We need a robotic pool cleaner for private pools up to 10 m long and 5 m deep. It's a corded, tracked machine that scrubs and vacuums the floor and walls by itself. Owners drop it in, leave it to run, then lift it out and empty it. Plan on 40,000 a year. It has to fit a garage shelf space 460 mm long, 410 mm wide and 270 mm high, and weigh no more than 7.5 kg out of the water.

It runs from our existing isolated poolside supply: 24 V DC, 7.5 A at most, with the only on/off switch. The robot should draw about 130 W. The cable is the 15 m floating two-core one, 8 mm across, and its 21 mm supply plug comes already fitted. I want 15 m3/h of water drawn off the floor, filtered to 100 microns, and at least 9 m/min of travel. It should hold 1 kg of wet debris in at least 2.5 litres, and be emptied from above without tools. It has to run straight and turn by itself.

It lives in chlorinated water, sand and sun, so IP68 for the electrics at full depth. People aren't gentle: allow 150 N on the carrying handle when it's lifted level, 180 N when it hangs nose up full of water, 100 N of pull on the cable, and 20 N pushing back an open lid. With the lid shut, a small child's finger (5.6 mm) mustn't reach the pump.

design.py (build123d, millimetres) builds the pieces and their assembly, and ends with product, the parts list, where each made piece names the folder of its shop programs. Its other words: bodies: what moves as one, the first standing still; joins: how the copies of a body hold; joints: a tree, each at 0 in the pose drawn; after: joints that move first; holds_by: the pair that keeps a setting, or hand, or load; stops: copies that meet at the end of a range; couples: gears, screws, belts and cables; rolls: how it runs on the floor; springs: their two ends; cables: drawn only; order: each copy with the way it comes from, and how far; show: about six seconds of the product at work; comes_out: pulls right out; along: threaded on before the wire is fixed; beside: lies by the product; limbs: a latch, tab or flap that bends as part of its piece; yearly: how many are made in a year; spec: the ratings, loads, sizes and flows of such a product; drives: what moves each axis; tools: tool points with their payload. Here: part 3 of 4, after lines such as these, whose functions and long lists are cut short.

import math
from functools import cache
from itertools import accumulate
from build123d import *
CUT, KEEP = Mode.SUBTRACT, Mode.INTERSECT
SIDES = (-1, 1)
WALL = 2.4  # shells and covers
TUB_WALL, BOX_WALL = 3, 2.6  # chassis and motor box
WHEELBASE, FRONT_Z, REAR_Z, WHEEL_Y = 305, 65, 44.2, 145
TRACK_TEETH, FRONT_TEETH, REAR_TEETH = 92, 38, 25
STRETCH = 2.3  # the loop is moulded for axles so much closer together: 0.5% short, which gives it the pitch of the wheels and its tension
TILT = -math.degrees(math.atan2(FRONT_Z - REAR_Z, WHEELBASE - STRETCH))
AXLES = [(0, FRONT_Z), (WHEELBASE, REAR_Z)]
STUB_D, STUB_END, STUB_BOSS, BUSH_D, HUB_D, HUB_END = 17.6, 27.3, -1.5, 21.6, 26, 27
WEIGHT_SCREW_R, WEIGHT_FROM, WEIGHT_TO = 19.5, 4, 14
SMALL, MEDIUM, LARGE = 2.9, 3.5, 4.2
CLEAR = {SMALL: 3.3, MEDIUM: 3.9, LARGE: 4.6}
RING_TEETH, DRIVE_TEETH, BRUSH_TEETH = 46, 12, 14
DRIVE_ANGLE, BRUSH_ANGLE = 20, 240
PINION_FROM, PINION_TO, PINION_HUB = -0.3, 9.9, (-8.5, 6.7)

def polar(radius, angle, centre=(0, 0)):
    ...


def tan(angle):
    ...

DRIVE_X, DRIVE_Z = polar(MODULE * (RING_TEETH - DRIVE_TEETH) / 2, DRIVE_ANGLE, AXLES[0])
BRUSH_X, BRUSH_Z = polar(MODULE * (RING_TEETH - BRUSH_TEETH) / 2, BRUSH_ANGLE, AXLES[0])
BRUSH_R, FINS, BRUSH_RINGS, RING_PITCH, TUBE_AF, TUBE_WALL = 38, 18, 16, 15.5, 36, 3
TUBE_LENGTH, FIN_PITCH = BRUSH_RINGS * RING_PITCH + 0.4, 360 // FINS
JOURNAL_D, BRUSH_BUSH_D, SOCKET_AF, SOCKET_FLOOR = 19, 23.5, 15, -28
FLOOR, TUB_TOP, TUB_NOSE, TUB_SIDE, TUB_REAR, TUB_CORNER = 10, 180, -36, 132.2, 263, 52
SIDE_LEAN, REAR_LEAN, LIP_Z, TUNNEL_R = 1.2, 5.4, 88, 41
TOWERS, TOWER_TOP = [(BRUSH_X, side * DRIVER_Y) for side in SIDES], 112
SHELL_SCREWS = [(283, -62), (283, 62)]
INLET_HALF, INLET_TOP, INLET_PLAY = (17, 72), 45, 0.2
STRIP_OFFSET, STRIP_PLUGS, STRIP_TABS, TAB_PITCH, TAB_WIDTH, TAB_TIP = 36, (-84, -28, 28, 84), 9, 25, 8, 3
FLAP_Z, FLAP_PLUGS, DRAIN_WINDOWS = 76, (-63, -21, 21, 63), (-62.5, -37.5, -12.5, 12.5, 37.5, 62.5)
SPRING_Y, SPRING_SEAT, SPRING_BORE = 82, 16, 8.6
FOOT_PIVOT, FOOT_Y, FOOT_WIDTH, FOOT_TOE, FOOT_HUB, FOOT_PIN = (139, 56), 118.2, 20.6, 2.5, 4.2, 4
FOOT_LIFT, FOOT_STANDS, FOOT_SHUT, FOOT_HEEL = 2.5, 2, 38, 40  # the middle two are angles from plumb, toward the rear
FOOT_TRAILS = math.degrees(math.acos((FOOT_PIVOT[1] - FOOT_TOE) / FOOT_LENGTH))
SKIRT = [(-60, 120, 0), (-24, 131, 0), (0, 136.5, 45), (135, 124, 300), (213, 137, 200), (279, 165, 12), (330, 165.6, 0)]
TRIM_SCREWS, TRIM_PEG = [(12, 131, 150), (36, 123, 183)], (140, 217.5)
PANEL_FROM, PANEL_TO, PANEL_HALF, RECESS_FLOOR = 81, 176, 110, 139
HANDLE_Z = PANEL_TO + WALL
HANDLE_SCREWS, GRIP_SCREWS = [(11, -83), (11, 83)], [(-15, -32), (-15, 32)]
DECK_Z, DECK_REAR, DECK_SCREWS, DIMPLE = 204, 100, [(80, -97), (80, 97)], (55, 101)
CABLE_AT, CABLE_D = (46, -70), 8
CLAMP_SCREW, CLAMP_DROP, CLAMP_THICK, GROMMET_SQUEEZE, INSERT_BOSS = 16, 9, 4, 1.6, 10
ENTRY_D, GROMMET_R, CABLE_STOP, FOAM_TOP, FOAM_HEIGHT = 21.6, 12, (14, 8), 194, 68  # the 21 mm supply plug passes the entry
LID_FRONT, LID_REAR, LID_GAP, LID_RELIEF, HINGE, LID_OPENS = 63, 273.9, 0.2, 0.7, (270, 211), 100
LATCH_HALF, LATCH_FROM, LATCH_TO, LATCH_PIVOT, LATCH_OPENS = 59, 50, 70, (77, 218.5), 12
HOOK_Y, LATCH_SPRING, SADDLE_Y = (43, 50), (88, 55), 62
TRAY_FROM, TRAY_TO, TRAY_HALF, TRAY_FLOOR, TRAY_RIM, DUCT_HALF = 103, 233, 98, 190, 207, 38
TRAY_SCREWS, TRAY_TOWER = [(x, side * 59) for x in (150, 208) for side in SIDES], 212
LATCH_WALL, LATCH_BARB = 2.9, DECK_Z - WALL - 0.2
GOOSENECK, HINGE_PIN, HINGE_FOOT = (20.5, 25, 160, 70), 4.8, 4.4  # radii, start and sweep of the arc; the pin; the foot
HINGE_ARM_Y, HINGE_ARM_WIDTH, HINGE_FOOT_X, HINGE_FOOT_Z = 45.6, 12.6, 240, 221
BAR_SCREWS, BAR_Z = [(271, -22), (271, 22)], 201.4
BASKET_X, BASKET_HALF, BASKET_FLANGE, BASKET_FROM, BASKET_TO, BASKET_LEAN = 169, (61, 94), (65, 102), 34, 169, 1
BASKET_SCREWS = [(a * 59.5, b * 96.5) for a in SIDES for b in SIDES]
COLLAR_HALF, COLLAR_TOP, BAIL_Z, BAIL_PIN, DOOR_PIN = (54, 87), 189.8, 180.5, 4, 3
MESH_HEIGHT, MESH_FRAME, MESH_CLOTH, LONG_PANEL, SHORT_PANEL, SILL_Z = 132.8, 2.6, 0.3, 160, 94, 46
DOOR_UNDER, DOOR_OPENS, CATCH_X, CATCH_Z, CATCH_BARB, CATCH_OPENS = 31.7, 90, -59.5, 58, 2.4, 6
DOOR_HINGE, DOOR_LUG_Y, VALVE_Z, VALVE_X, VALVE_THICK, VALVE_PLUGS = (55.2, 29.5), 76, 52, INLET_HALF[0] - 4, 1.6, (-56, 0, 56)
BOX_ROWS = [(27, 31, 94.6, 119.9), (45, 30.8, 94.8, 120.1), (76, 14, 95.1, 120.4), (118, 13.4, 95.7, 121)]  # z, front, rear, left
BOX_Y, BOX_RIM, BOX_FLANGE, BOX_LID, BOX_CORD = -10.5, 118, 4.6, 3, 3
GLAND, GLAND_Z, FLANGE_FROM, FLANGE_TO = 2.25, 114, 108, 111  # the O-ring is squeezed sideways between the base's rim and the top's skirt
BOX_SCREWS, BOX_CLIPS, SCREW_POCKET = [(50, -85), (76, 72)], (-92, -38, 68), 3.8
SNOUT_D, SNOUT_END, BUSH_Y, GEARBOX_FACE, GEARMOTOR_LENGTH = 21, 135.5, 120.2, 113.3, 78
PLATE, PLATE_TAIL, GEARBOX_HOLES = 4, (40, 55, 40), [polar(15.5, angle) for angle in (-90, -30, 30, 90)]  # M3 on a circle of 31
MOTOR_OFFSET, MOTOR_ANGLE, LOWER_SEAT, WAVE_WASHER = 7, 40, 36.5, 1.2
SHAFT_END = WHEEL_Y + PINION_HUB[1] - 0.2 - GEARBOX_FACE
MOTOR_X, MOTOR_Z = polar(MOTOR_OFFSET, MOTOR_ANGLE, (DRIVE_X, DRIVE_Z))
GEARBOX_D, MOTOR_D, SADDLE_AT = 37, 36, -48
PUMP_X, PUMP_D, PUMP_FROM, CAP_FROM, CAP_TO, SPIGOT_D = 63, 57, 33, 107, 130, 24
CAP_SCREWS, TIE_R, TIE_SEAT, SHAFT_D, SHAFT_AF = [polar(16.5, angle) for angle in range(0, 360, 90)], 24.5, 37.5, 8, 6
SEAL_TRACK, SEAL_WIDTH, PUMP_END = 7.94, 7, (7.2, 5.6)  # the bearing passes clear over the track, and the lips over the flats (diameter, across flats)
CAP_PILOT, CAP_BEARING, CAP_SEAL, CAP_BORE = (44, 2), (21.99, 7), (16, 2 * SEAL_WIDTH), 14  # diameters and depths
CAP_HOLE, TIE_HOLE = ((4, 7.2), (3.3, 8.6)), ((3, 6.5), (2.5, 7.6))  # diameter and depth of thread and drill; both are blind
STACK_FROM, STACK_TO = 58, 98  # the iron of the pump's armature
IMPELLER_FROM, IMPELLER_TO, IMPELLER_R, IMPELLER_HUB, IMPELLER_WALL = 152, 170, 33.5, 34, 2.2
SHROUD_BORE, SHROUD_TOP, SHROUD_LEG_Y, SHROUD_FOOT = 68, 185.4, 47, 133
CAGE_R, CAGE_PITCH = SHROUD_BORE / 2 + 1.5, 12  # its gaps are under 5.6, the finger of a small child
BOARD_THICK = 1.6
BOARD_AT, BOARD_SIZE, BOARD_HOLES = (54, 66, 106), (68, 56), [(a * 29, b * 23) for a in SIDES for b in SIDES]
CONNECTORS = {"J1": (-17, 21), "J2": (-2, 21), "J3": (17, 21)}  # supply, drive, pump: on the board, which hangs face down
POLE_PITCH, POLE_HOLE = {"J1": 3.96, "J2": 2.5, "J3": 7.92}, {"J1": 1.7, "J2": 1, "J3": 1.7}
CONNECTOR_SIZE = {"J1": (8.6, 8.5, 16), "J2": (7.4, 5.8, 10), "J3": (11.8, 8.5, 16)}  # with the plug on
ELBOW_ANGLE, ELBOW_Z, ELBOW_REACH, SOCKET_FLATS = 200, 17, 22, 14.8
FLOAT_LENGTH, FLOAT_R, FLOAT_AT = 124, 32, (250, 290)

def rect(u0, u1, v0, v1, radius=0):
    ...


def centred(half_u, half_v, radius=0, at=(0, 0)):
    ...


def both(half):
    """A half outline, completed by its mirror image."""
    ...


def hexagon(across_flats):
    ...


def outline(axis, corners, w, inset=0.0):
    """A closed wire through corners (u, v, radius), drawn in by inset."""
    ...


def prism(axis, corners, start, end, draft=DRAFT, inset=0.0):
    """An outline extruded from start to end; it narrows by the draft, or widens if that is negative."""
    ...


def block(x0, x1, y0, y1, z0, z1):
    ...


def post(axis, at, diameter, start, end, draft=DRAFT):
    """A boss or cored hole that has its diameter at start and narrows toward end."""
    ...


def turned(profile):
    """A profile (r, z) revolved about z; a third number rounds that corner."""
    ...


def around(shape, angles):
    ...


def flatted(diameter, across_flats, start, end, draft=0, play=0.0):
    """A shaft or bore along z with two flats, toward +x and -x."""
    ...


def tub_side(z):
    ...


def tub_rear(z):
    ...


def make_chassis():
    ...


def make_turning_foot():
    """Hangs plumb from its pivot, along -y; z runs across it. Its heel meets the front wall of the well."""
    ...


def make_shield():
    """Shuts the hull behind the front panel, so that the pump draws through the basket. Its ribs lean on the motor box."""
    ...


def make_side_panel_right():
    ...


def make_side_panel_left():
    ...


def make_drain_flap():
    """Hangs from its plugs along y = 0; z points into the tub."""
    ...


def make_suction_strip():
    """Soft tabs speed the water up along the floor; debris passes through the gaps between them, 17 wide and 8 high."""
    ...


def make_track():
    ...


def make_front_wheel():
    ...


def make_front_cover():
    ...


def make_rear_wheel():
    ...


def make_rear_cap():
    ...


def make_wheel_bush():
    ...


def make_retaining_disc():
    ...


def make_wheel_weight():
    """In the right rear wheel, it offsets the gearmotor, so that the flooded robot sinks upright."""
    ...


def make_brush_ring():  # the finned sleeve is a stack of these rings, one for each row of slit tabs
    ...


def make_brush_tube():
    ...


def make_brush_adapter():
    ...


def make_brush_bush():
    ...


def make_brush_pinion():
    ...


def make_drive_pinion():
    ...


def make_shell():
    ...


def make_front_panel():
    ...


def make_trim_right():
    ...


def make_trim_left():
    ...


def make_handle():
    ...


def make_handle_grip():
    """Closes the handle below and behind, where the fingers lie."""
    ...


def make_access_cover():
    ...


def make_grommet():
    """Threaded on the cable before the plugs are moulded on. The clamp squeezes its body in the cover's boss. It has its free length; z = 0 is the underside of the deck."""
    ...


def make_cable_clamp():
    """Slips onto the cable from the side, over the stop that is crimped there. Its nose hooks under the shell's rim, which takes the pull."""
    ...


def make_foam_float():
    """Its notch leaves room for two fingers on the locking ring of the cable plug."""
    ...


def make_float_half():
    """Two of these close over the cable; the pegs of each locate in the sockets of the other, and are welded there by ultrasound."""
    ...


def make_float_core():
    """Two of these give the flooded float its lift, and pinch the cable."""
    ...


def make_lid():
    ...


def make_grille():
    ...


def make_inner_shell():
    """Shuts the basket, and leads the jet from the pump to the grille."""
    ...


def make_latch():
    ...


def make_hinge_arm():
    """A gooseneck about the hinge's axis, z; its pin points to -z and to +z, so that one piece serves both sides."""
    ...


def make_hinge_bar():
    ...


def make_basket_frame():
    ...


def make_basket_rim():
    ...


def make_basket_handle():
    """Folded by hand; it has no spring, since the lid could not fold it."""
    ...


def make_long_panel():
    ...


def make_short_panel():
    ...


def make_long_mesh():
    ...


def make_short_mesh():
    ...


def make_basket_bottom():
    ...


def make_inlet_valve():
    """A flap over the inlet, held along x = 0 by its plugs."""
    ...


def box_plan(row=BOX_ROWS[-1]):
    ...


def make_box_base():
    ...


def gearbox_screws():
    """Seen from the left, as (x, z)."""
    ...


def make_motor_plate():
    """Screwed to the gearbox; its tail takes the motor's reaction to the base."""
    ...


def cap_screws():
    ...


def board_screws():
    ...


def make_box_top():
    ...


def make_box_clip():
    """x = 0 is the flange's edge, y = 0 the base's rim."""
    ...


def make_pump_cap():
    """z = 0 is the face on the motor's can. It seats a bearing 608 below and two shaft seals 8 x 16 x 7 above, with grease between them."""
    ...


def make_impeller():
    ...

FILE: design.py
def make_shroud():
    under, legs = SHROUD_TOP - WALL, [(0, side * SHROUD_LEG_Y) for side in SIDES]
    with BuildPart() as part:
        add(prism("z", both([(-38.5, 24, 30), (-8, 56, 8), (8, 56, 8), (DECK_REAR - PUMP_X + 1.5, 38, 2)]), under, SHROUD_TOP, 0))
        add([post("z", (0, 0), SHROUD_BORE + 5.6, under, IMPELLER_FROM - 6), *(post("z", at, 13.6, under, SHROUD_FOOT) for at in legs)])
        add(prism("z", rect(DECK_REAR - PUMP_X - 0.5, DECK_REAR - PUMP_X + 1.4, -34.5, 34.5), SHROUD_TOP, TRAY_FLOOR + 1, 1))
        add([post("z", (0, 0), SHROUD_BORE + 0.6, IMPELLER_FROM - 6, SHROUD_TOP, 0.55), *(post("z", at, 9.4, SHROUD_TOP, SHROUD_FOOT + 2.2) for at in legs)], mode=CUT)
        add([post("z", at, CLEAR[MEDIUM], SHROUD_FOOT, SHROUD_FOOT + 3, 0) for at in legs], mode=CUT)
        add(around(prism("z", centred(0.95, 1.2, at=(CAGE_R - 0.1, 0)), IMPELLER_FROM - 5, BOX_RIM + BOX_LID + 0.4, 0.55), range(CAGE_PITCH // 2, 360, CAGE_PITCH)))  # a cage round the intake
        # Vanes that straighten the jet and keep fingers out, with gaps under 5.6 at the sides too; two ribs tie them
        for bar in [centred(40, 0.9, at=(0, y)) for y in range(-28, 29, 7)] + [centred(0.9, 40, at=(x, 0)) for x in (-11, 11)]:
            add(prism("z", bar, SHROUD_TOP, SHROUD_TOP - 7) & post("z", (0, 0), SHROUD_BORE + 2, SHROUD_TOP, IMPELLER_TO))
    return part.part


def make_board():
    with BuildPart() as part:
        with BuildSketch():
            Rectangle(*BOARD_SIZE)
            with Locations(BOARD_HOLES):
                Circle(1.6, mode=CUT)
            for name, at in CONNECTORS.items():
                with Locations(at), GridLocations(POLE_PITCH[name], 0, 2, 1):
                    Circle(POLE_HOLE[name] / 2, mode=CUT)
        extrude(amount=BOARD_THICK)
    return part.part


# Bought pieces


def ring(bore, outside, height):
    with BuildPart() as part:
        with BuildSketch():
            Circle(outside / 2)
            Circle(bore / 2, mode=CUT)
        extrude(amount=height)
    return part.part


def bearing_ring(bore, outside, height, outer):
    r, gap = (0.7 * bore + 0.3 * outside) / 2, 0.03 * outer
    race = [(r + gap, 0), (r + gap, height / 4 - gap), (r + 2 + gap, height / 4 - gap), (r + 2 + gap, 0.75 * height + gap), (r + gap, 0.75 * height + gap), (r + gap, height)]
    seat = outside / 2 if outer else bore / 2
    return turned([(seat, 0), *race, (seat, height)])


def pan_screw(d, length, head, high, point=True):
    tip = [(0, -length), (0.1 * d, -length), (d / 2, 0.8 * d - length)] if point else [(0, -length), (d / 2 - 0.4, -length), (d / 2, 0.4 - length)]
    with BuildPart() as part:
        add(turned([*tip, (d / 2, 0), (head / 2, 0), (head / 2, 0.55 * high), (0.32 * head, high), (0, high)]))
        add(around(block(-0.27 * head, 0.27 * head, -0.06 * head, 0.06 * head, 0.5 * high, high), (0, 90)), mode=CUT)
    return part.part


def cap_screw(d, length, head):
    with BuildPart() as part:
        add(turned([(0, -length), (d / 2 - 0.3, -length), (d / 2, 0.3 - length), (d / 2, 0), (head / 2, 0), (head / 2, d), (0, d)]))
        add(prism("z", hexagon(0.8 * d), d, 0.45 * d, 0), mode=CUT)
    return part.part


def button_screw(d, length):
    head, high = 0.95 * d, 0.55 * d
    with BuildPart() as part:
        add(turned([(0, -length), (0.4 * d, -length), (d / 2, 0.1 * d - length), (d / 2, 0), (head, 0), (head, 0.15 * high), (0.85 * head, 0.45 * high), (0.42 * head, high), (0, high)]))
        add(prism("z", hexagon(0.62 * d), high, 0.3 * high, 0), mode=CUT)
    return part.part


def dowel(d, length):
    return turned([(0, 0), (0.4 * d, 0), (d / 2, d / 10), (d / 2, length - d / 10), (0.4 * d, length), (0, length)])


def make_gearmotor():
    """z runs along its shaft from the gearbox's face; the body lies toward +x."""
    body = (MOTOR_OFFSET, 0)
    with BuildPart() as part:
        add([post("z", body, GEARBOX_D, 0, -26, 0), post("z", body, MOTOR_D, -26, -GEARMOTOR_LENGTH, 0), post("z", (0, 0), 12, 0, 5, 0)])
        add([post("z", body, 12, -GEARMOTOR_LENGTH, -GEARMOTOR_LENGTH - 3, 0), *(post("z", polar(13, a, body), 2.8, -GEARMOTOR_LENGTH, -GEARMOTOR_LENGTH - 4, 0) for a in (140, 320))])
        add([post("z", (0, 0), SHAFT_D + 0.06, 5, -14, 0), *(post("z", (body[0] + x, y), 3, 0, -5, 0) for x, y in GEARBOX_HOLES)], mode=CUT)
    return part.part


def make_drive_shaft():
    with BuildPart() as part:
        shoulder = WHEEL_Y + PINION_HUB[0] - GEARBOX_FACE
        add([post("z", (0, 0), SHAFT_D, -14, shoulder, 0), flatted(SHAFT_D, SHAFT_AF, shoulder, SHAFT_END)])
        add(turned([(3.5, SHAFT_END), (SHAFT_D / 2 + 0.5, SHAFT_END - 3), (SHAFT_D / 2 + 0.5, SHAFT_END)]), mode=CUT)  # a lead-in for the seal, which goes over the flats on a thimble
        add(post("z", (0, 0), 4, SHAFT_END, SHAFT_END - 9, 0), mode=CUT)
    return part.part


def make_pump_can():
    floor = LOWER_SEAT - WAVE_WASHER
    with BuildPart() as part:
        add(turned([(0, PUMP_FROM), (26, PUMP_FROM), (PUMP_D / 2, PUMP_FROM + 2.5), (PUMP_D / 2, CAP_FROM), (22.02, CAP_FROM), (22.02, 44.5), (9.5, 44.5), (9.5, floor), (6.5, floor), (6.5, floor - 0.5), (0, floor - 0.5)]))
        add(around(block(10.1, 23, -3, 3, 48, 53), (0, 180)))  # carbon brushes
        add([post("z", (0, side * TIE_R), 3.4, PUMP_FROM, CAP_FROM, 0) + post("z", (0, side * TIE_R), 6, PUMP_FROM, TIE_SEAT, 0) for side in SIDES], mode=CUT)
    return part.part


def make_armature():
    r = SHAFT_D / 2
    with BuildPart() as part:
        journal = [(0, LOWER_SEAT), (3, LOWER_SEAT), (3, LOWER_SEAT + 6), (r, LOWER_SEAT + 6)]
        commutator_and_stack = [(r, 46), (10, 46), (10, STACK_FROM - 3), (17, STACK_FROM), (21.4, STACK_FROM), (21.4, STACK_TO), (17, STACK_TO), (15, STACK_TO + 5)]
        shaft = [(5, STACK_TO + 5), (5, CAP_FROM - 2), (r, CAP_FROM - 2), (r, CAP_FROM + 5.5), (SEAL_TRACK / 2, CAP_FROM + 6)]
        lead_in = [(SEAL_TRACK / 2, IMPELLER_FROM - 1.2), (PUMP_END[0] / 2, IMPELLER_FROM), (0, IMPELLER_FROM)]
        add(turned(journal + commutator_and_stack + shaft + lead_in))
        add(flatted(*PUMP_END, IMPELLER_FROM, IMPELLER_TO - 0.3))
        add(post("z", (0, 0), 4, IMPELLER_TO, IMPELLER_TO - 12, 0), mode=CUT)
    return part.part


def make_box_seal():
    with BuildPart() as part:
        path = outline("z", box_plan(), (GLAND_Z + BOX_RIM) / 2, -GLAND / 2)
        with BuildSketch(Plane(path @ 0, z_dir=path % 0)):
            Circle(BOX_CORD / 2)
        sweep(path=path)
    return part.part


def make_desiccant():
    with BuildPart() as part:
        Box(42, 34, 12, align=(Align.CENTER, Align.CENTER, Align.MIN))
        fillet(part.edges(), 5)
    return part.part


def make_connector(name):
    width, depth, height = CONNECTOR_SIZE[name]
    with BuildPart() as part:
        Box(width, depth, height, align=(Align.CENTER, Align.CENTER, Align.MIN))
        add(block(-2, 2, -depth / 2 - 1.35, 0, 5, height - 1))
    return part.part


def make_socket():
    """Two flats on its thread keep it from turning in the lid, and set its key toward +x."""
    with BuildPart() as part:
        add(turned([(0, -9), (6, -9), (6, -3), (12, -3), (12, 0), (10.7, 0), (10.7, -1.5), (8, -1.5), (8, 18), (6, 18), (6, 8), (0, 8)]))
        add(around(block(SOCKET_FLATS / 2, 9, -6, 6, 0, 18), (0, 180)), mode=CUT)
    return part.part


def make_socket_nut():
    return prism("z", hexagon(20), 0, 4, 0) - post("z", (0, 0), 16, 0, 4, 0)


def make_plug():
    return turned([(0, 0), (5.9, 0), (5.9, 10), (8, 10), (8, 0), (10.5, 0), (10.5, 14), (8.5, 16), (6, 32), (0, 32)])


def make_elbow_plug():
    with BuildPart() as part:
        add(turned([(0, 10.5), (5.9, 10.5), (5.9, 10), (8, 10), (8, 0), (10.5, 0), (10.5, 12), (8.5, 13), (8.5, 22), (6, 24.5), (0, 24.5)]))
        add([post("z", (0, 0), 11.8, 0, 10.5, 0), post("x", (0, ELBOW_Z), 13, 0, ELBOW_REACH, 2)])
    return part.part


# Where the pieces stand


def on_axle(at, side, phase=0.0, out=0.0):
    """z outboard, and x turned up from the rear by phase."""
    x, z = polar(1, phase)
    return Plane((at[0], side * (WHEEL_Y + out), at[1]), x_dir=(x, 0, z), z_dir=(0, side, 0)).location


def facing(point, way):
    return Plane(point, z_dir=way).location


def from_above(places, z):
    return [Pos(x, y, z) for x, y in places]


def from_below(places, z):
    return [Pos(x, y, z) * Rot(180, 0, 0) for x, y in places]


def panel_place(turn, half):
    foot = half - 2 - (BASKET_TO - BASKET_FROM - 2) * tan(BASKET_LEAN) - MESH_FRAME - 0.05
    return Pos(BASKET_X, 0, 0) * Rot(0, 0, turn) * Pos(0, -foot, BASKET_FROM + 2.1) * Rot(90 + BASKET_LEAN, 0, 0)


BRUSH_PHASE = FIN_PITCH * round((BRUSH_ANGLE + (TILT - BRUSH_ANGLE) * RING_TEETH / BRUSH_TEETH) / FIN_PITCH)  # it rests on two fins
WHEEL_PHASE = BRUSH_ANGLE + (BRUSH_PHASE - BRUSH_ANGLE) * BRUSH_TEETH / RING_TEETH
DRIVE_PHASE = DRIVE_ANGLE + (WHEEL_PHASE - DRIVE_ANGLE) * RING_TEETH / DRIVE_TEETH
DRIVE, BRUSH = (DRIVE_X, DRIVE_Z), (BRUSH_X, BRUSH_Z)
STUBS = [on_axle(at, side, 90 + 90 * side) for at in AXLES for side in SIDES]
HOME, BASKET, PUMP = Location(), Pos(BASKET_X, 0, 0), Pos(PUMP_X, 0, 0)
BOARD, SOCKET = Pos(BOARD_AT) * Rot(180, 0, 0), Pos(*CABLE_AT, BOX_RIM) * Rot(0, 0, ELBOW_ANGLE)
FOOT = Pos(FOOT_PIVOT[0], FOOT_Y, FOOT_PIVOT[1]) * Rot(90, 0, 0) * Rot(0, 0, FOOT_TRAILS)
CLAMP_UNDER = DECK_Z - WALL - CLAMP_DROP - CLAMP_THICK
LONG_PLACES, SHORT_PLACES = [panel_place(turn, BASKET_HALF[0]) for turn in (90, 270)], [panel_place(turn, BASKET_HALF[1]) for turn in (0, 180)]
CLIP_PLACES = [Pos(x, y, BOX_RIM) * Rot(0, 0, turn) * Rot(90, 0, 0) for x, turn in ((BOX_ROWS[-1][1] - BOX_FLANGE, 180), (BOX_ROWS[-1][2] + BOX_FLANGE, 0)) for y in BOX_CLIPS]
FLAP = Plane((tub_rear(FLAP_Z), 0, FLAP_Z), x_dir=(0, -1, 0), z_dir=(-1, 0, tan(REAR_LEAN))).location
FLOAT = Pos(*FLOAT_AT, FLOAT_R) * Rot(0, 0, 35)
SUPPLY_END = FLOAT * Pos(220, 0, 10.5 - FLOAT_R)
BASKET_SPRING, LATCH_SPRING_LENGTH = DOOR_UNDER - SPRING_SEAT, LATCH_PIVOT[1] - LATCH_WALL / 2 - TRAY_RIM

if __name__ == "__main__":
    track, front_wheel, front_cover, rear_wheel, rear_cap = make_track(), make_front_wheel(), make_front_cover(), make_rear_wheel(), make_rear_cap()
    wheel_bush, disc, strip, brush_ring, adapter = make_wheel_bush(), make_retaining_disc(), make_suction_strip(), make_brush_ring(), make_brush_adapter()
    brush_bush, brush_pinion, clip, hinge_arm, foam = make_brush_bush(), make_brush_pinion(), make_box_clip(), make_hinge_arm(), make_foam_float()
    long_panel, short_panel, long_mesh, short_mesh = make_long_panel(), make_short_panel(), make_long_mesh(), make_short_mesh()
    float_half, seal, float_core = make_float_half(), ring(SEAL_TRACK, CAP_SEAL[0], SEAL_WIDTH), make_float_core()
    small, medium, large = pan_screw(SMALL, 9.5, 5.5, 2.4), pan_screw(MEDIUM, 13, 6.6, 2.9), pan_screw(LARGE, 16, 8, 3.5)
    box_screw, weight_screw, cap_fixing, tie_screw = pan_screw(LARGE, 13, 8, 3.5), pan_screw(SMALL, 19, 5.5, 2.4), cap_screw(4, 10, 7), cap_screw(3, 75, 5.5)
    clamp_screw, deck_screw, insert, plate_screw, washer = pan_screw(SMALL, 13, 5.5, 2.4), pan_screw(4, 10, 8, 3.1, False), turned([(2, 0), (2.5, 0), (2.5, -8), (2, -8)]), button_screw(3, 6), ring(4.3, 9, 0.8)
    basket_spring, latch_spring, door_pin, bail_pin = ring(SPRING_BORE, 10, BASKET_SPRING), ring(3.8, 5, LATCH_SPRING_LENGTH), dowel(DOOR_PIN, 12), dowel(BAIL_PIN, 16)
    assembly = Compound(children=[
        HOME * make_chassis(),  # Chassis-1
        HOME * make_shield(),  # Shield-1
        HOME * make_side_panel_left(),  # Left side panel-1
        HOME * make_side_panel_right(),  # Right side panel-1
        FLAP * make_drain_flap(),  # Drain flap-1
        FOOT * make_turning_foot(),  # Turning foot-1
        facing((FOOT_PIVOT[0], tub_side(FOOT_PIVOT[1]), FOOT_PIVOT[1]), (0, -1, 0)) * dowel(FOOT_PIN, 30),  # Foot pin-1
        *[Pos(BASKET_X + side * STRIP_OFFSET, 0, FLOOR) * strip for side in SIDES],  # Suction strip
        *[Pos(BASKET_X, side * SPRING_Y, SPRING_SEAT) * basket_spring for side in SIDES],  # Basket spring
        *[on_axle((STRETCH / 2, FRONT_Z), side, TILT) * track for side in SIDES],  # Track
        *[on_axle(AXLES[0], side, WHEEL_PHASE) * front_wheel for side in SIDES],  # Front wheel
        *[on_axle(AXLES[0], side, WHEEL_PHASE) * front_cover for side in SIDES],  # Front cover
        *[on_axle(AXLES[1], side, TILT) * rear_wheel for side in SIDES],  # Rear wheel
        *[on_axle(AXLES[1], side, TILT) * rear_cap for side in SIDES],  # Rear cap
        on_axle(AXLES[1], 1, TILT) * make_wheel_weight(),  # Wheel weight-1
        *[on_axle(AXLES[1], 1, TILT) * place * weight_screw for place in from_below([(side * WEIGHT_SCREW_R, 0) for side in SIDES], WEIGHT_FROM)],  # Weight screw
        *[place * wheel_bush for place in STUBS],  # Wheel bush
        *[place * disc for place in STUBS],  # Retaining disc
        *[place * Pos(Z=STUB_BOSS + 2.2) * medium for place in STUBS],  # Wheel screw
        on_axle(BRUSH, 1, BRUSH_PHASE, -WHEEL_Y) * make_brush_tube(),  # Brush tube-1
        *[on_axle(BRUSH, side, BRUSH_PHASE, k * RING_PITCH - WHEEL_Y) * brush_ring for side in SIDES for k in range(BRUSH_RINGS // 2)],  # Brush ring
        *[on_axle(BRUSH, side, BRUSH_PHASE) * adapter for side in SIDES],  # Brush adapter
        *[on_axle(BRUSH, side, 90 + 90 * side) * brush_bush for side in SIDES],  # Brush bush
        *[on_axle(BRUSH, side, BRUSH_PHASE) * brush_pinion for side in SIDES],  # Brush pinion
        *[on_axle(BRUSH, side, 0, SOCKET_FLOOR + 2.2) * medium for side in SIDES],  # Brush screw
        on_axle(DRIVE, -1, DRIVE_PHASE) * make_drive_pinion(),  # Drive pinion-1
        on_axle(DRIVE, -1, 0, PINION_HUB[1]) * washer,  # Pinion washer-1
        on_axle(DRIVE, -1, 0, PINION_HUB[1] + 0.8) * button_screw(4, 8),  # Pinion screw-1
        HOME * make_box_base(),  # Box base-1
        HOME * make_box_top(),  # Box top-1
        HOME * make_box_seal(),  # Box seal-1
        *[place * clip for place in CLIP_PLACES],  # Box clip
        *[place * box_screw for place in from_below(BOX_SCREWS, FLOOR + SCREW_POCKET)],  # Box screw
        on_axle(DRIVE, -1, MOTOR_ANGLE, GEARBOX_FACE - WHEEL_Y) * make_gearmotor(),  # Gearmotor-1
        on_axle(DRIVE, -1, DRIVE_PHASE, GEARBOX_FACE - WHEEL_Y) * make_drive_shaft(),  # Drive shaft-1
        HOME * make_motor_plate(),  # Motor plate-1
        *[on_axle(at, -1, 0, GEARBOX_FACE + PLATE - 1.8 - WHEEL_Y) * plate_screw for at in gearbox_screws()],  # Plate screw
        on_axle(DRIVE, -1, 0, BUSH_Y - WHEEL_Y) * ring(SHAFT_D + 0.05, 14, 8),  # Drive bush-1
        on_axle(DRIVE, -1, 0, SNOUT_END - SEAL_WIDTH - WHEEL_Y) * seal,  # Shaft seal-1
        *[Pos(PUMP_X, 0, CAP_TO - k * SEAL_WIDTH) * seal for k in (2, 1)],  # Shaft seal
        PUMP * make_pump_can(),  # Pump stator-1
        PUMP * make_armature(),  # Pump armature-1
        Pos(PUMP_X, 0, CAP_FROM) * make_pump_cap(),  # Pump cap-1
        Pos(PUMP_X, 0, LOWER_SEAT - WAVE_WASHER) * ring(14, 18.8, WAVE_WASHER),  # Wave washer-1
        Pos(PUMP_X, 0, LOWER_SEAT) * bearing_ring(6, 19, 6, False),  # Lower bearing inner ring-1
        Pos(PUMP_X, 0, LOWER_SEAT) * bearing_ring(6, 19, 6, True),  # Lower bearing outer ring-1
        Pos(PUMP_X, 0, CAP_FROM - 2) * ring(8, 12.5, 7),  # Upper bearing inner ring-1
        Pos(PUMP_X, 0, CAP_FROM - 2) * ring(12.6, 22, 7),  # Upper bearing outer ring-1
        *[place * tie_screw for place in from_below([(PUMP_X, side * TIE_R) for side in SIDES], TIE_SEAT)],  # Tie screw
        Pos(PUMP_X, 0, BOX_RIM + 0.95) * Torus(23.25, 1.25),  # Pump seal-1
        *[place * cap_fixing for place in from_above(cap_screws(), BOX_RIM + BOX_LID + 1)],  # Cap screw
        PUMP * make_impeller(),  # Impeller-1
        Pos(PUMP_X, 0, IMPELLER_TO) * washer,  # Impeller washer-1
        Pos(PUMP_X, 0, IMPELLER_TO + 0.8) * cap_fixing,  # Impeller screw-1
        PUMP * make_shroud(),  # Shroud-1
        *[place * medium for place in from_above([(PUMP_X, side * SHROUD_LEG_Y) for side in SIDES], SHROUD_FOOT + 2.2)],  # Shroud screw
        BOARD * make_board(),  # Board-1
        BOARD * Pos(*CONNECTORS["J1"], BOARD_THICK) * make_connector("J1"),  # Connector-1
        BOARD * Pos(*CONNECTORS["J2"], BOARD_THICK) * make_connector("J2"),  # Drive connector-1
        BOARD * Pos(*CONNECTORS["J3"], BOARD_THICK) * make_connector("J3"),  # Pump connector-1
        *[place * small for place in from_below(board_screws(), BOARD_AT[2] - BOARD_THICK)],  # Board screw
        Pos(64, 66, BOX_ROWS[0][0] + BOX_WALL) * make_desiccant(),  # Desiccant bag-1
        SOCKET * make_socket(),  # Socket-1
        Pos(*CABLE_AT, BOX_RIM - 0.75) * Torus(9.5, 1),  # Socket seal-1
        Pos(*CABLE_AT, BOX_RIM + BOX_LID) * make_socket_nut(),  # Socket nut-1
        SOCKET * Pos(Z=8) * make_elbow_plug(),  # Cable plug-1
        HOME * make_shell(),  # Shell-1
        HOME * make_front_panel(),  # Front panel-1
        HOME * make_trim_left(),  # Left trim-1
        HOME * make_trim_right(),  # Right trim-1
        *[facing((x, side * (y - WALL - 0.1), z), (0, -side, 0)) * small for side in SIDES for x, y, z in TRIM_SCREWS],  # Trim screw
        HOME * make_handle(),  # Handle-1
        HOME * make_handle_grip(),  # Handle grip-1
        *[place * small for place in from_below(GRIP_SCREWS, HANDLE_Z)],  # Grip screw
        *[place * large for place in from_below(HANDLE_SCREWS, PANEL_TO - WALL)],  # Handle screw
        *[place * medium for place in from_below(TOWERS, TOWER_TOP - TUB_WALL) + from_below(SHELL_SCREWS, SKIRT[-2][1] - 2.95)],  # Shell screw
        *[Pos(x, y, FOAM_TOP) * Rot(0, 0, 180 * (y < 0)) * foam for x, y in DECK_SCREWS],  # Foam float
        HOME * make_access_cover(),  # Access cover-1
        *[place * insert for place in from_above(DECK_SCREWS, DECK_Z - WALL)],  # Access insert
        *[place * deck_screw for place in from_above(DECK_SCREWS, DECK_Z)],  # Access screw
        Pos(*CABLE_AT, DECK_Z - WALL) * make_grommet(),  # Grommet-1
        Pos(*CABLE_AT, DECK_Z - WALL - CLAMP_DROP) * make_cable_clamp(),  # Cable clamp-1
        *[place * clamp_screw for place in from_below([(CABLE_AT[0] + side * CLAMP_SCREW, CABLE_AT[1]) for side in SIDES], CLAMP_UNDER)],  # Clamp screw
        Pos(*CABLE_AT, CLAMP_UNDER - CABLE_STOP[1]) * ring(CABLE_D, *CABLE_STOP),  # Cable stop-1
        HOME * make_lid(),  # Lid-1
        HOME * make_grille(),  # Grille-1
        HOME * make_inner_shell(),  # Inner shell-1
        *[place * medium for place in from_below(TRAY_SCREWS, TRAY_TOWER - 2)],  # Lid screw
        HOME * make_latch(),  # Latch-1
        *[Pos(LATCH_SPRING[0], side * LATCH_SPRING[1], TRAY_RIM) * latch_spring for side in SIDES],  # Latch spring
        *[Pos(HINGE[0], side * HINGE_ARM_Y, HINGE[1]) * Rot(90, 0, 0) * hinge_arm for side in SIDES],  # Hinge arm
        *[place * medium for place in from_below([(HINGE_FOOT_X, side * HINGE_ARM_Y) for side in SIDES], HINGE_FOOT_Z - HINGE_FOOT)],  # Arm screw
        HOME * make_hinge_bar(),  # Hinge bar-1
        *[place * medium for place in from_below(BAR_SCREWS, BAR_Z - WALL)],  # Bar screw
        BASKET * make_basket_frame(),  # Basket frame-1
        BASKET * make_basket_rim(),  # Basket rim-1
        *[BASKET * place * small for place in from_above(BASKET_SCREWS, BASKET_TO + WALL)],  # Rim screw
        *[place * long_panel for place in LONG_PLACES],  # Long panel
        *[place * short_panel for place in SHORT_PLACES],  # Short panel
        *[place * Pos(Z=-MESH_CLOTH) * long_mesh for place in LONG_PLACES],  # Long mesh
        *[place * Pos(Z=-MESH_CLOTH) * short_mesh for place in SHORT_PLACES],  # Short mesh
        BASKET * make_basket_handle(),  # Basket handle-1
        *[facing((BASKET_X + side * (COLLAR_HALF[0] - 5), 0, BAIL_Z), (side, 0, 0)) * bail_pin for side in SIDES],  # Handle pin
        BASKET * make_basket_bottom(),  # Basket bottom-1
        *[facing((BASKET_X + DOOR_HINGE[0], side * (DOOR_LUG_Y - 8.5), DOOR_HINGE[1]), (0, side, 0)) * door_pin for side in SIDES],  # Bottom pin
        Pos(BASKET_X + VALVE_X, 0, VALVE_Z) * Rot(0, 180, 0) * make_inlet_valve(),  # Inlet valve-1
        *[FLOAT * Rot(turn, 0, 0) * float_half for turn in (0, 180)],  # Cable float half
        *[FLOAT * Rot(turn, 0, 0) * float_core for turn in (0, 180)],  # Float core
        SUPPLY_END * Rot(0, -90, 0) * Pos(Z=-32) * make_plug(),  # Supply plug-1
    ])


def copies(name, count):
    return [f"{name}-{k + 1}" for k in range(count)]


def made(name, material, finish, **more):
    return {name: {"folder": name.lower().replace(" ", "_"), "material": material, "finish": finish, **more}}


def screws(size, *names):
    return {name: {"bought": size, "material": "stainless steel 316", "finish": "stainless steel"} for name in names}


def put(names, way=None, travel=40, **more):
    return {"put": names if isinstance(names, list) else [names], **({"from": way, "travel": travel} if way else {}), **more}


def thread(male, d, pitch, start, end):
    return [{"male": male, "d": d, "pitch": pitch, "from": [0, 0, start], "to": [0, 0, end]}]


def hinge(name, at, axis, on="frame", **more):
    return {"name": name, "type": "hinge", "on": on, "moves": name, "at": at, "axis": axis, **more}


def axle(name, at, side):
    return hinge(name, [at[0], side * WHEEL_Y, at[1]], [0, -1, 0])


def lead(finish, *points, d=2):
    return {"d": d, "finish": finish, "through": [["frame", list(point), list(way)] for point, way in points]}


def pin_of(connector, pole):
    x, y = CONNECTORS[connector]
    return BOARD_AT[0] + x + pole * POLE_PITCH[connector] / 2, BOARD_AT[1] - y, BOARD_AT[2] - BOARD_THICK - CONNECTOR_SIZE[connector][2]


UP, DOWN, FRONT, REAR, LEFT, RIGHT = [0, 0, 1], [0, 0, -1], [-1, 0, 0], [1, 0, 0], [0, -1, 0], [0, 1, 0]
OUT = {1: LEFT, 2: RIGHT}
BLACK, SLATE, GREY, ORANGE, WHITE, BLUE = "#343436 plastic", "#3f4d56 plastic", "#b4b4b6 plastic", "#f58f32 plastic", "white plastic", "#1f5cb8 plastic"
POM, GEARMOTOR = "acetal (POM)", "DC gear motor 24 V 12 W 50:1 110 rpm, 37 mm, with thermal cut-out and an 8 mm stainless shaft"
PUMP_MOTOR = "frameless brushed DC motor 24 V 90 W 3000 rpm, 57 mm, 40 mm stack, class F, with thermal cut-out and a hard-chromed, ground stainless shaft"
FILTER_WAYS = (("Long", (REAR, FRONT)), ("Short", (LEFT, RIGHT)))
FOOT_RANGE = [round(angle - FOOT_TRAILS, 1) for angle in (FOOT_STANDS, FOOT_SHUT)]
HEADERS = ["Connector-1", "Drive connector-1", "Pump connector-1"]
POLES = ((-1, "red rubber"), (1, "black rubber"))
MOTOR_TAGS = {pole: (x, GEARMOTOR_LENGTH + 4 - GEARBOX_FACE, z) for pole, (x, z) in ((pole, polar(13, 90 - 90 * pole, (MOTOR_X, MOTOR_Z))) for pole in SIDES)}
CAP_THREADS = [{"male": False, "d": 4, "pitch": 0.7, "from": [*at, BOX_RIM - CAP_FROM], "to": [*at, BOX_RIM - CAP_FROM - CAP_HOLE[0][1]]} for at in CAP_SCREWS]
CAP_THREADS += [{"male": False, "d": 3, "pitch": 0.5, "from": [0, side * TIE_R, 0], "to": [0, side * TIE_R, TIE_HOLE[0][1]]} for side in SIDES]
GEARBOX_THREADS = [{"male": False, "d": 3, "pitch": 0.5, "from": [MOTOR_OFFSET + x, y, 0], "to": [MOTOR_OFFSET + x, y, -5]} for x, y in GEARBOX_HOLES]

product = {
    "name": "Robotic pool cleaner, corded and tracked",
    "yearly": 40000,
    "pieces": {
        **made("Chassis", "ASA", SLATE), **made("Left side panel", "ASA", SLATE), **made("Right side panel", "ASA", SLATE), **made("Shield", "PP", "black plastic"),
        **made("Drain flap", "rubber EPDM", "black rubber"), **made("Suction strip", "rubber EPDM", "black rubber"), **made("Turning foot", "TPU", GREY),
        **made("Basket spring", "stainless steel 304", "stainless steel"), **made("Latch spring", "stainless steel 304", "stainless steel"),
        **made("Track", "TPU", GREY), **made("Front wheel", POM, GREY), **made("Front cover", "PP", GREY), **made("Rear wheel", POM, GREY), **made("Rear cap", "PP", GREY),
        **made("Wheel weight", "sintered stainless steel", "stainless steel"), **made("Wheel bush", "HDPE", WHITE), **made("Retaining disc", POM, GREY),
        **made("Brush tube", "PVC", "grey plastic"), **made("Brush ring", "TPE", "#a4a4a6 plastic"),  # 65 Shore A
        **made("Brush adapter", POM, SLATE), **made("Brush bush", "HDPE", WHITE), **made("Brush pinion", POM, WHITE), **made("Drive pinion", POM, WHITE),
        **made("Box base", "PP-GF30", "black plastic"), **made("Box top", "PP-GF30", "black plastic"), **made("Box clip", POM, WHITE), **made("Motor plate", "PP-GF30", "black plastic"),

        **made("Pump cap", "brass", "brass", threads=CAP_THREADS),  # CW602N, which resists the loss of zinc
        **made("Impeller", "PP-GF30", "#e8e2c0 plastic"), **made("Shroud", "PP", "black plastic"), **made("Board", "FR4", "green"),
        **made("Shell", "ASA", BLACK), **made("Front panel", "ASA", BLACK), **made("Left trim", "ASA", ORANGE), **made("Right trim", "ASA", ORANGE),
        **made("Handle", "ASA", ORANGE), **made("Handle grip", "ASA", BLACK), **made("Foam float", "foam", WHITE), **made("Access cover", "ASA", BLACK),
        **made("Grommet", "rubber EPDM", "black rubber"), **made("Cable clamp", "PP-GF30", "black plastic"), **made("Cable float half", "PP", BLUE), **made("Float core", "foam", WHITE),
        **made("Lid", "ASA", BLACK), **made("Grille", "ASA", BLACK), **made("Inner shell", "PP", BLACK), **made("Latch", POM, "#c8c8ca plastic"),
        **made("Hinge arm", "PBT-GF30", BLACK), **made("Hinge bar", "ASA", BLACK),
        **made("Basket frame", "PP", "black plastic"), **made("Basket rim", "PP", WHITE), **made("Basket handle", "PP", WHITE), **made("Basket bottom", "PP", WHITE),
        **made("Long panel", "PP", "black plastic"), **made("Short panel", "PP", "black plastic"), **made("Inlet valve", "rubber EPDM", "black rubber"),
        **made("Long mesh", "fabric", "white fabric"), **made("Short mesh", "fabric", "white fabric"),  # woven polyester, 100 microns
        **screws("TAPPING 2.9x9.5", "Board screw", "Trim screw", "Grip screw", "Rim screw"), **screws("TAPPING 2.9x13", "Clamp screw"), **screws("TAPPING 2.9x19", "Weight screw"),
        **screws("TAPPING 3.5x13", "Wheel screw", "Brush screw", "Shroud screw", "Shell screw", "Lid screw", "Arm screw", "Bar screw"),
        **screws("TAPPING 4.2x13", "Box screw"), **screws("TAPPING 4.2x16", "Handle screw"), **screws("ISO7045 M4x10", "Access screw"), "Access insert": {"bought": "INSERT M4x8"},
        # The machine screws of the motor unit have a nylon locking patch
        **screws("ISO4762 M4x10", "Cap screw", "Impeller screw"), **screws("ISO4762 M3x75", "Tie screw"), **screws("ISO7380 M4x8", "Pinion screw"), **screws("ISO7380 M3x6", "Plate screw"),
        **screws("ISO7089 M4", "Impeller washer", "Pinion washer"),
        # The pins' knurls stand 0.15 proud and bite in the plastic; they are drawn plain
        **{name: {"bought": f"knurled pin {size}", "material": "stainless steel 316", "finish": "stainless steel", "grams": grams} for name, size, grams in (("Handle pin", "4 x 16", 1.6), ("Bottom pin", "3 x 12", 0.7), ("Foot pin", "4 x 30", 3))},
        # Crimped 0.4 into the jacket of the cable, and drawn at the size of the cable
        "Cable stop": {"bought": "crimp-on cable stop for an 8 mm cable, 14 x 8, 300 N", "finish": "stainless steel", "material": "stainless steel 316", "grams": 6},
        "Gearmotor": {"bought": GEARMOTOR, "finish": "zinc steel", "material": "steel", "grams": 330, "threads": GEARBOX_THREADS},
        "Drive shaft": {"bought": GEARMOTOR, "finish": "stainless steel", "material": "stainless steel 316", "grams": 20, "threads": thread(False, 4, 0.7, SHAFT_END, SHAFT_END - 9)},
        "Drive bush": {"bought": "oil-filled sintered bronze bush 8 x 14 x 8, ISO 2795", "finish": "bronze", "material": "sintered bronze", "grams": 5.5},
        "Pump stator": {"bought": PUMP_MOTOR, "finish": "zinc steel", "material": "steel", "grams": 600},
        "Pump armature": {"bought": PUMP_MOTOR, "finish": "copper", "material": "stainless steel 316", "grams": 480,
                          "threads": thread(False, 4, 0.7, IMPELLER_TO - 0.3, IMPELLER_TO - 12)},
        "Upper bearing inner ring": {"bought": "BEARING 608"}, "Upper bearing outer ring": {"bought": "BEARING 608"},
        **{f"Lower bearing {which} ring": {"bought": "sealed ball bearing 626-2RS, 6 x 19 x 6", "finish": "steel", "material": "bearing steel 100Cr6", "grams": 4} for which in ("inner", "outer")},
        "Wave washer": {"bought": "wave washer for a 19 mm bearing, 18.8 x 14 x 0.25, 2 high when free", "finish": "blackened steel", "material": "spring steel", "grams": 0.3},
        "Shaft seal": {"bought": "twin-lip pressure shaft seal 8 x 16 x 7, 3 bar at 3000 rpm", "finish": "black rubber", "material": "rubber NBR", "grams": 2},  # its rubber jacket is 0.2 oversize, and drawn as fitted
        "Pump seal": {"bought": "ORING 44x2.5", "material": "rubber NBR"}, "Socket seal": {"bought": "ORING 17x2", "material": "rubber NBR"},
        "Box seal": {"bought": "O-ring 185 x 3 NBR", "finish": "black rubber", "material": "rubber NBR", "grams": 5},
        "Desiccant bag": {"bought": "silica gel desiccant bag 10 g", "finish": "#c89858 plastic", "material": "fabric", "grams": 11},
        "Connector": {"bought": "JST VH 2-pole header with keyed plug, 10 A", "finish": WHITE, "material": "PA6", "grams": 1.5},
        "Drive connector": {"bought": "JST XH 2-pole header with keyed plug, 3 A", "finish": WHITE, "material": "PA6", "grams": 0.5},
        "Pump connector": {"bought": "JST VH 3-way header B2P3-VH, middle pin left out, with keyed plug, 10 A", "finish": WHITE, "material": "PA6", "grams": 2},
        "Socket": {"bought": "IP68 panel socket, 2-pole, keyed, 10 A, M16 with two flats", "finish": "black plastic", "material": "PA6", "grams": 9, "threads": thread(True, 16, 1.5, 0, 18)},
        "Socket nut": {"bought": "lock nut M16 x 1.5, polyamide", "finish": "black plastic", "material": "PA6", "grams": 1, "threads": thread(False, 16, 1.5, 0, 4)},
        "Cable plug": {"bought": "IP68 elbow cable plug, 2-pole, keyed, 10 A, with locking ring", "finish": WHITE, "material": "PA6", "grams": 14, "threads": thread(False, 16, 1.5, 0, 10)},
        "Supply plug": {"bought": "IP68 cable plug, 2-pole, keyed, 10 A, for the 24 V poolside supply", "finish": "black plastic", "material": "PA6", "grams": 14},
    },
    "bodies": {
        "frame": ["Chassis-1"],
        "drive": ["Drive shaft-1", "Drive pinion-1", "Pinion washer-1", "Pinion screw-1"],
        "left wheel": ["Front wheel-1", "Front cover-1"],
        "right wheel": ["Front wheel-2", "Front cover-2"],
        "left idler": ["Rear wheel-1", "Rear cap-1"],
        "right idler": ["Rear wheel-2", "Rear cap-2", "Wheel weight-1", *copies("Weight screw", 2)],
        "brush": ["Brush tube-1", *copies("Brush ring", BRUSH_RINGS), *copies("Brush adapter", 2), *copies("Brush pinion", 2), *copies("Brush screw", 2)],
        "impeller": ["Pump armature-1", "Upper bearing inner ring-1", "Lower bearing inner ring-1", "Impeller-1", "Impeller washer-1", "Impeller screw-1"],
        "turning foot": ["Turning foot-1"],
        "lid": ["Lid-1", "Grille-1", "Inner shell-1", *copies("Lid screw", 4), *copies("Hinge arm", 2), *copies("Arm screw", 2), *copies("Latch spring", 2)],
        "latch": ["Latch-1"],
        "basket": ["Basket frame-1", "Basket rim-1", *copies("Rim screw", 4), *copies("Handle pin", 2), *(copy for name in ("Long panel", "Short panel", "Long mesh", "Short mesh") for copy in copies(name, 2))],
        "basket handle": ["Basket handle-1"],
        "basket bottom": ["Basket bottom-1", "Inlet valve-1", *copies("Bottom pin", 2)],
    },
    "joins": [
        *([copy, "Chassis-1", "snap"] for copy in ("Left side panel-1", "Right side panel-1", "Drain flap-1", *copies("Suction strip", 2))),
        *([f"{cover}-{k}", f"{wheel}-{k}", "snap"] for cover, wheel in (("Front cover", "Front wheel"), ("Rear cap", "Rear wheel")) for k in OUT),
        *([copy, "Brush tube-1", "press"] for copy in copies("Brush adapter", 2)),
        *([copy, "Box top-1", "snap"] for copy in copies("Box clip", 6)),
        *([copy, "Board-1", "solder"] for copy in HEADERS),
        *([copy, "Shell-1", "press"] for copy in copies("Foam float", 2)),
        *([copy, "Basket rim-1", "press"] for copy in copies("Handle pin", 2)),
        *([copy, "Basket bottom-1", "press"] for copy in copies("Bottom pin", 2)),
        *([f"{size} panel-{k}", f"{size} mesh-{k}", "overmould"] for size in ("Long", "Short") for k in OUT),
        *([copy, "Shell-1", "press"] for copy in copies("Access insert", 2)),  # set hot
        *([copy, "Chassis-1", "press"] for copy in ("Foot pin-1", *copies("Basket spring", 2))),
        ["Box seal-1", "Box base-1", "press"],  # stretched on
        ["Drive bush-1", "Box base-1", "press"], ["Shaft seal-1", "Box base-1", "press"], ["Shaft seal-2", "Pump cap-1", "press"], ["Shaft seal-3", "Pump cap-1", "press"],
        ["Upper bearing outer ring-1", "Pump cap-1", "press"], ["Upper bearing inner ring-1", "Pump armature-1", "press"], ["Lower bearing inner ring-1", "Pump armature-1", "press"],
        ["Desiccant bag-1", "Box base-1", "rests"], ["Inlet valve-1", "Basket bottom-1", "snap"],
        *([f"Float core-{k}", f"Cable float half-{k}", "press"] for k in OUT),
        ["Cable float half-1", "Cable float half-2", "weld"],
    ],
    "joints": [
        axle("drive", DRIVE, -1), axle("left wheel", AXLES[0], -1), axle("brush", BRUSH, 0), axle("right wheel", AXLES[0], 1), axle("left idler", AXLES[1], -1), axle("right idler", AXLES[1], 1),
        hinge("impeller", [PUMP_X, 0, CAP_FROM], UP),
        hinge("turning foot", [FOOT_PIVOT[0], FOOT_Y, FOOT_PIVOT[1]], LEFT, range=FOOT_RANGE, holds_by="load", lifted=True),
        hinge("lid", [HINGE[0], 0, HINGE[1]], RIGHT, range=[0, LID_OPENS], after={"latch": LATCH_OPENS}),
        hinge("latch", [LATCH_PIVOT[0], 0, LATCH_PIVOT[1]], RIGHT, "lid", range=[0, LATCH_OPENS]),
        {"name": "basket", "type": "slide", "on": "frame", "moves": "basket", "at": [BASKET_X, 0, BASKET_FROM], "axis": UP, "range": [0, 290], "comes_out": True, "holds_by": "hand", "after": {"latch": LATCH_OPENS, "lid": LID_OPENS}},
        hinge("basket handle", [BASKET_X, 0, BAIL_Z], REAR, "basket", range=[0, 90], holds_by="hand", after={"latch": LATCH_OPENS, "lid": LID_OPENS}),
        hinge("basket bottom", [BASKET_X + DOOR_HINGE[0], 0, DOOR_HINGE[1]], LEFT, "basket", range=[0, DOOR_OPENS], holds_by=["Basket bottom-1", "Basket frame-1"],
              after={"latch": LATCH_OPENS, "lid": LID_OPENS, "basket": 290, "catch": CATCH_OPENS}),
    ],
    "limbs": [
        {"name": "inlet valve", "of": "Inlet valve-1", "box": [[5, -73, -2], [2 * INLET_HALF[0], 73, 1]], "at": [BASKET_X + VALVE_X - 5, 0, VALVE_Z + VALVE_THICK / 2], "axis": RIGHT, "range": [0, 60]},
        {"name": "catch", "of": "Basket bottom-1", "box": [[CATCH_X - 3, -10, BASKET_FROM + 0.5], [CATCH_X + CATCH_BARB + 0.3, 10, CATCH_Z + 10]], "at": [BASKET_X + CATCH_X - 1, 0, BASKET_FROM + 0.5], "axis": LEFT, "range": [0, CATCH_OPENS]},
    ],
    "stops": [
        *({"joint": "turning foot", "at": end, "between": ["Turning foot-1", "Chassis-1"]} for end in FOOT_RANGE),
        {"joint": "lid", "at": LID_OPENS, "between": ["Hinge arm-1", "Shell-1"]},
        {"joint": "latch", "at": 0, "between": ["Latch-1", "Lid-1"]}, {"joint": "latch", "at": LATCH_OPENS, "between": ["Latch-1", "Inner shell-1"]},
        {"joint": "basket", "at": 0, "between": ["Basket bottom-1", "Chassis-1"]},
        {"joint": "basket handle", "at": 90, "between": ["Basket handle-1", "Basket rim-1"]},
        {"joint": "basket bottom", "at": DOOR_OPENS, "between": ["Basket bottom-1", "Basket frame-1"]},
    ],
    "couples": [
        {"follows": "left wheel", "drive": "drive", "ratio": DRIVE_TEETH / RING_TEETH, "between": ["Front wheel-1", "Drive pinion-1"]},
        {"follows": "brush", "drive": "left wheel", "ratio": RING_TEETH / BRUSH_TEETH, "between": ["Brush pinion-1", "Front wheel-1"]},
        {"follows": "right wheel", "drive": "brush", "ratio": BRUSH_TEETH / RING_TEETH, "between": ["Front wheel-2", "Brush pinion-2"]},
        {"follows": "left idler", "drive": "left wheel", "ratio": FRONT_TEETH / REAR_TEETH, "between": ["Rear wheel-1", "Front wheel-1"], "belt": "Track-1"},
        {"follows": "right idler", "drive": "right wheel", "ratio": FRONT_TEETH / REAR_TEETH, "between": ["Rear wheel-2", "Front wheel-2"], "belt": "Track-2"},
    ],
    "drives": [
        {"joint": "drive", "by": ["Gearmotor-1", "Drive shaft-1"], "rated": 1, "peak": 2.5, "speed": 660},
        {"joint": "impeller", "by": ["Pump stator-1", "Pump armature-1"], "rated": 0.28, "peak": 0.4, "speed": 18000},  # the supply's 7.5 A limit the peak
    ],
    "tools": [{"on": "Basket frame-1", "at": [BASKET_X, 0, 100], "payload_kg": 1}],  # wet debris
    "springs": [
        {"copy": f"Latch spring-{k}", "from": ["lid", [LATCH_SPRING[0], way[1] * LATCH_SPRING[1], TRAY_RIM]], "to": ["latch", [LATCH_SPRING[0], way[1] * LATCH_SPRING[1], TRAY_RIM + LATCH_SPRING_LENGTH]]} for k, way in OUT.items()
    ],
    # Rails: 24 V DC, 7.5 A at most, from the isolated poolside supply, whose switch is the only stop and cuts both motors; it comes down the floating cable to the socket, J1 and fuse F1.
    # F1 is 7 A, over the 5.4 A of both motors and under what the cable, the plugs and the tracks bear.
    # 5 V, 20 mA, from U1 for the controller U2 and the amplifier U6; 3.3 V, 1 mA, from U5 for the accelerometer U4, which tells floor, slope and wall, nose up or down.
    # Gearmotor: 0.9 A, limited to 2.1 A by the bridge U3 over the shunt R3, through J2; at 1.4 A for 0.5 s U2 backs off, and at the third time it stops.
    # Pump: 4.5 A, switched by Q1 over the shunt R4, through J3; U6 amplifies its 90 mV twenty times for U2. Each motor has a thermal cut-out; neither has a brake or an encoder.
    # The leads of the gearmotor lie in a loop, 220 long, so that J2 is plugged with the lid of the box and its pump lifted clear.
    # The floating cable makes a loop under the access cover, so that the cover lifts off; of its 15 m only the first is drawn
    "cables": [
        {"d": CABLE_D, "finish": "#2a6cc8 rubber", "through": [["frame", list(point), list(way)] for point, way in (
            ((*polar(ELBOW_REACH, ELBOW_ANGLE, CABLE_AT), BOX_RIM + 8 + ELBOW_Z), (*polar(1, ELBOW_ANGLE), 0)), ((10, -100, 144), LEFT), ((33, -123, 147), REAR), ((56, -100, 150), (0, 1, 0.15)),
            ((*CABLE_AT, CLAMP_UNDER - CABLE_STOP[1]), UP), ((*CABLE_AT, DECK_Z + 16), UP), ((28, -20, 250), RIGHT), ((30, 170, 200), (0.1, 0.7, -0.7)), ((100, 218, 70), (0.7, 0.2, -0.7)),
            ((FLOAT * Pos(X=-FLOAT_LENGTH / 2 - 6)).position, (*polar(1, 35), 0)), ((FLOAT * Pos(X=FLOAT_LENGTH / 2 + 6)).position, (*polar(1, 35), 0)), (SUPPLY_END.position, (*polar(1, 35), 0)))]},
        *(lead(finish, ((CABLE_AT[0] + 2 * pole, CABLE_AT[1], BOX_RIM - 9), (0, 0.5, -1)), ((56 + 2 * pole, -58, 103), (0, 1, -0.2)), ((50 + 2 * pole, -37, 104), (-0.7, 0.7, 0)), ((26 + 2 * pole, -10, 100), RIGHT),
               ((29 + 2 * pole, 26, 82), (0.3, 0.8, -0.4)), (pin_of("J1", pole), UP)) for pole, finish in POLES),
        *(lead(finish, (MOTOR_TAGS[pole], RIGHT), ((27 + 2 * pole, -12, 78), RIGHT), ((30 + 2 * pole, 30, 68), RIGHT), ((60, 88 - 2 * pole, 54), REAR),
               ((78 - 2 * pole, 68, 54), LEFT), (pin_of("J2", pole), UP), d=1.8) for pole, finish in POLES),
        *(lead(finish, ((PUMP_X + 6 + 2 * pole, PUMP_D / 2 - 0.6, 54), RIGHT), (pin_of("J3", pole), UP)) for pole, finish in POLES),
    ],
    # The cable comes finished, with its plugs, grommet and stop; its supply plug is passed up through the access cover, and the float closed over it last.
    # The hood is put on whole, with its lid shut; at the bench the lid stands open, and the cable is plugged in with the access cover
    "order": [
        # The upper bearing is pressed into the cap by its outer ring, and then onto the shaft by its inner ring, with a sleeve through the cap's bore
        {"group": "end shield", "steps": [put("Pump cap-1"), put(["Upper bearing inner ring-1", "Upper bearing outer ring-1"], DOWN, 15)]},
        {"group": "rotor", "steps": [put("Pump armature-1"), put(["Lower bearing inner ring-1", "Lower bearing outer ring-1"], DOWN, 15), put("@end shield", UP, 75)]},
        {"group": "pump", "steps": [put("Pump stator-1"), put("Wave washer-1", UP, 80), put("@rotor", UP, 80), put(copies("Tie screw", 2), DOWN, 85), put("Shaft seal-2", UP, 60), put("Shaft seal-3", UP, 55)]},
        {"group": "electronics", "steps": [put("Board-1"), put(HEADERS, DOWN, 20)]},
        {"group": "box lid", "steps": [
            put("Box top-1"), put("Pump seal-1", DOWN, 35), put("@pump", DOWN, 90), put(copies("Cap screw", 4), UP, 60), put("Socket seal-1", DOWN, 30), put("Socket-1", DOWN, 50), put("Socket nut-1", UP, 25),
            put("@electronics", DOWN, 80), put(copies("Board screw", 4), DOWN, 80)]},
        {"group": "drive motor", "steps": [put(["Gearmotor-1", "Drive shaft-1"]), put("Motor plate-1", LEFT, 45), put(copies("Plate screw", 4), LEFT, 45)]},
        {"group": "motor unit", "steps": [
            put("Box base-1"), put("@drive motor", path=[[0, 35.5, 0], [0, 0, 85]]), put("Drive bush-1", LEFT, 35), put("Shaft seal-1", LEFT, 30),
            put("Desiccant bag-1", UP, 100), put("Box seal-1", UP, 10),
            put("@box lid", UP, 100), put(copies("Box clip", 6)[:3], FRONT, 20), put(copies("Box clip", 6)[3:], REAR, 20),
            put("Impeller-1", UP, 25), put("Impeller washer-1", UP, 10), put("Impeller screw-1", UP, 20), put("Shroud-1", UP, 50), put(copies("Shroud screw", 2), UP, 70), put("Cable plug-1", UP, 70)]},
        *({"group": f"{size} filter {k}", "steps": [put(f"{size} mesh-{k}"), put(f"{size} panel-{k}", way, 10)]} for size, ways in FILTER_WAYS for k, way in zip(OUT, ways)),
        {"group": "door", "steps": [put("Basket bottom-1"), put("Inlet valve-1", UP, 15)]},
        {"group": "filter basket", "steps": [
            put("Basket frame-1"), *(put(f"@{size} filter {k}", path=[[0, 0, 6.5], [6 * v for v in way], [0, 0, 135]]) for size, ways in FILTER_WAYS for k, way in zip(OUT, ways[::-1])),
            put("Basket rim-1", UP, 10), put(copies("Rim screw", 4), UP, 35),
            put("Basket handle-1", UP, 25), put("Handle pin-1", FRONT, 25), put("Handle pin-2", REAR, 25), put("@door", DOWN, 40), *(put(f"Bottom pin-{k}", way, 40) for k, way in OUT.items())]},
        {"group": "carrying handle", "steps": [put("Handle-1"), put("Handle grip-1", DOWN, 30), put(copies("Grip screw", 2), DOWN, 15)]},
        {"group": "deck", "steps": [put("Access cover-1"), put("Grommet-1", DOWN, 40), put("Cable clamp-1", DOWN, 20), put("Cable stop-1", DOWN, 15), put(copies("Clamp screw", 2), DOWN, 25)]},
        {"group": "cover", "steps": [
            put("Lid-1"), put("Grille-1", DOWN, 35), put("Latch-1", DOWN, 30), put(copies("Latch spring", 2), DOWN, 20), put("Inner shell-1", DOWN, 50), put(copies("Lid screw", 4), DOWN, 40)]},
        {"group": "hinge", "steps": [put("Hinge bar-1"), *(put(f"Hinge arm-{k}", way, 15) for k, way in OUT.items())]},
        {"group": "hood", "steps": [
            put("Shell-1"), put(copies("Access insert", 2), UP, 40), put("Left trim-1", LEFT, 60), put("Right trim-1", RIGHT, 60), put(copies("Trim screw", 4)[:2], RIGHT, 20), put(copies("Trim screw", 4)[2:], LEFT, 20),
            put("Front panel-1", DOWN, 110), put("@carrying handle", UP, 55), put(copies("Handle screw", 2), DOWN, 115), put(copies("Foam float", 2), DOWN, 110),
            put("@deck", path=[[2.6, 0, 0], [0, 0, 50]]), put(copies("Access screw", 2), UP, 40), put("@cover", UP, 50), put("@hinge", DOWN, 145), put(copies("Arm screw", 2), DOWN, 150), put(copies("Bar screw", 2), DOWN, 135)]},
        {"group": "roller", "steps": [
            put("Brush tube-1"), *(put(f"Brush ring-{k + 1}", LEFT if k < BRUSH_RINGS // 2 else RIGHT, 135) for k in range(BRUSH_RINGS)), *(put(f"Brush adapter-{k}", way, 30) for k, way in OUT.items())]},
        *({"group": f"float {k}", "steps": [put(f"Cable float half-{k}"), put(f"Float core-{k}", way, 40)]} for k, way in ((1, DOWN), (2, UP))),
        {"group": "weighted idler", "steps": [put("Rear wheel-2"), put("Wheel weight-1", LEFT, 20), put(copies("Weight screw", 2), LEFT, 25)]},
        put("Chassis-1"), put("Drain flap-1", [1, 0, -tan(REAR_LEAN)], 90), put(copies("Suction strip", 2), DOWN, 15), put(copies("Basket spring", 2), UP, 160),
        put("Turning foot-1", [tan(FOOT_TRAILS), 0, -1], 60), put("Foot pin-1", RIGHT, 45),
        put("@motor unit", path=[[0, 22.5, 0], [0, 0, 160]]), put(copies("Box screw", 2), DOWN, 25), put("Shield-1", UP, 120), put("@filter basket", UP, 170), put("@hood", UP, 120), put(copies("Shell screw", 4), DOWN, 180),
        put("@roller", FRONT, 90), put("Drive pinion-1", LEFT, 45), put("Pinion washer-1", LEFT, 30), put("Pinion screw-1", LEFT, 35),
        put("Left side panel-1", LEFT, 50), put("Right side panel-1", RIGHT, 50),
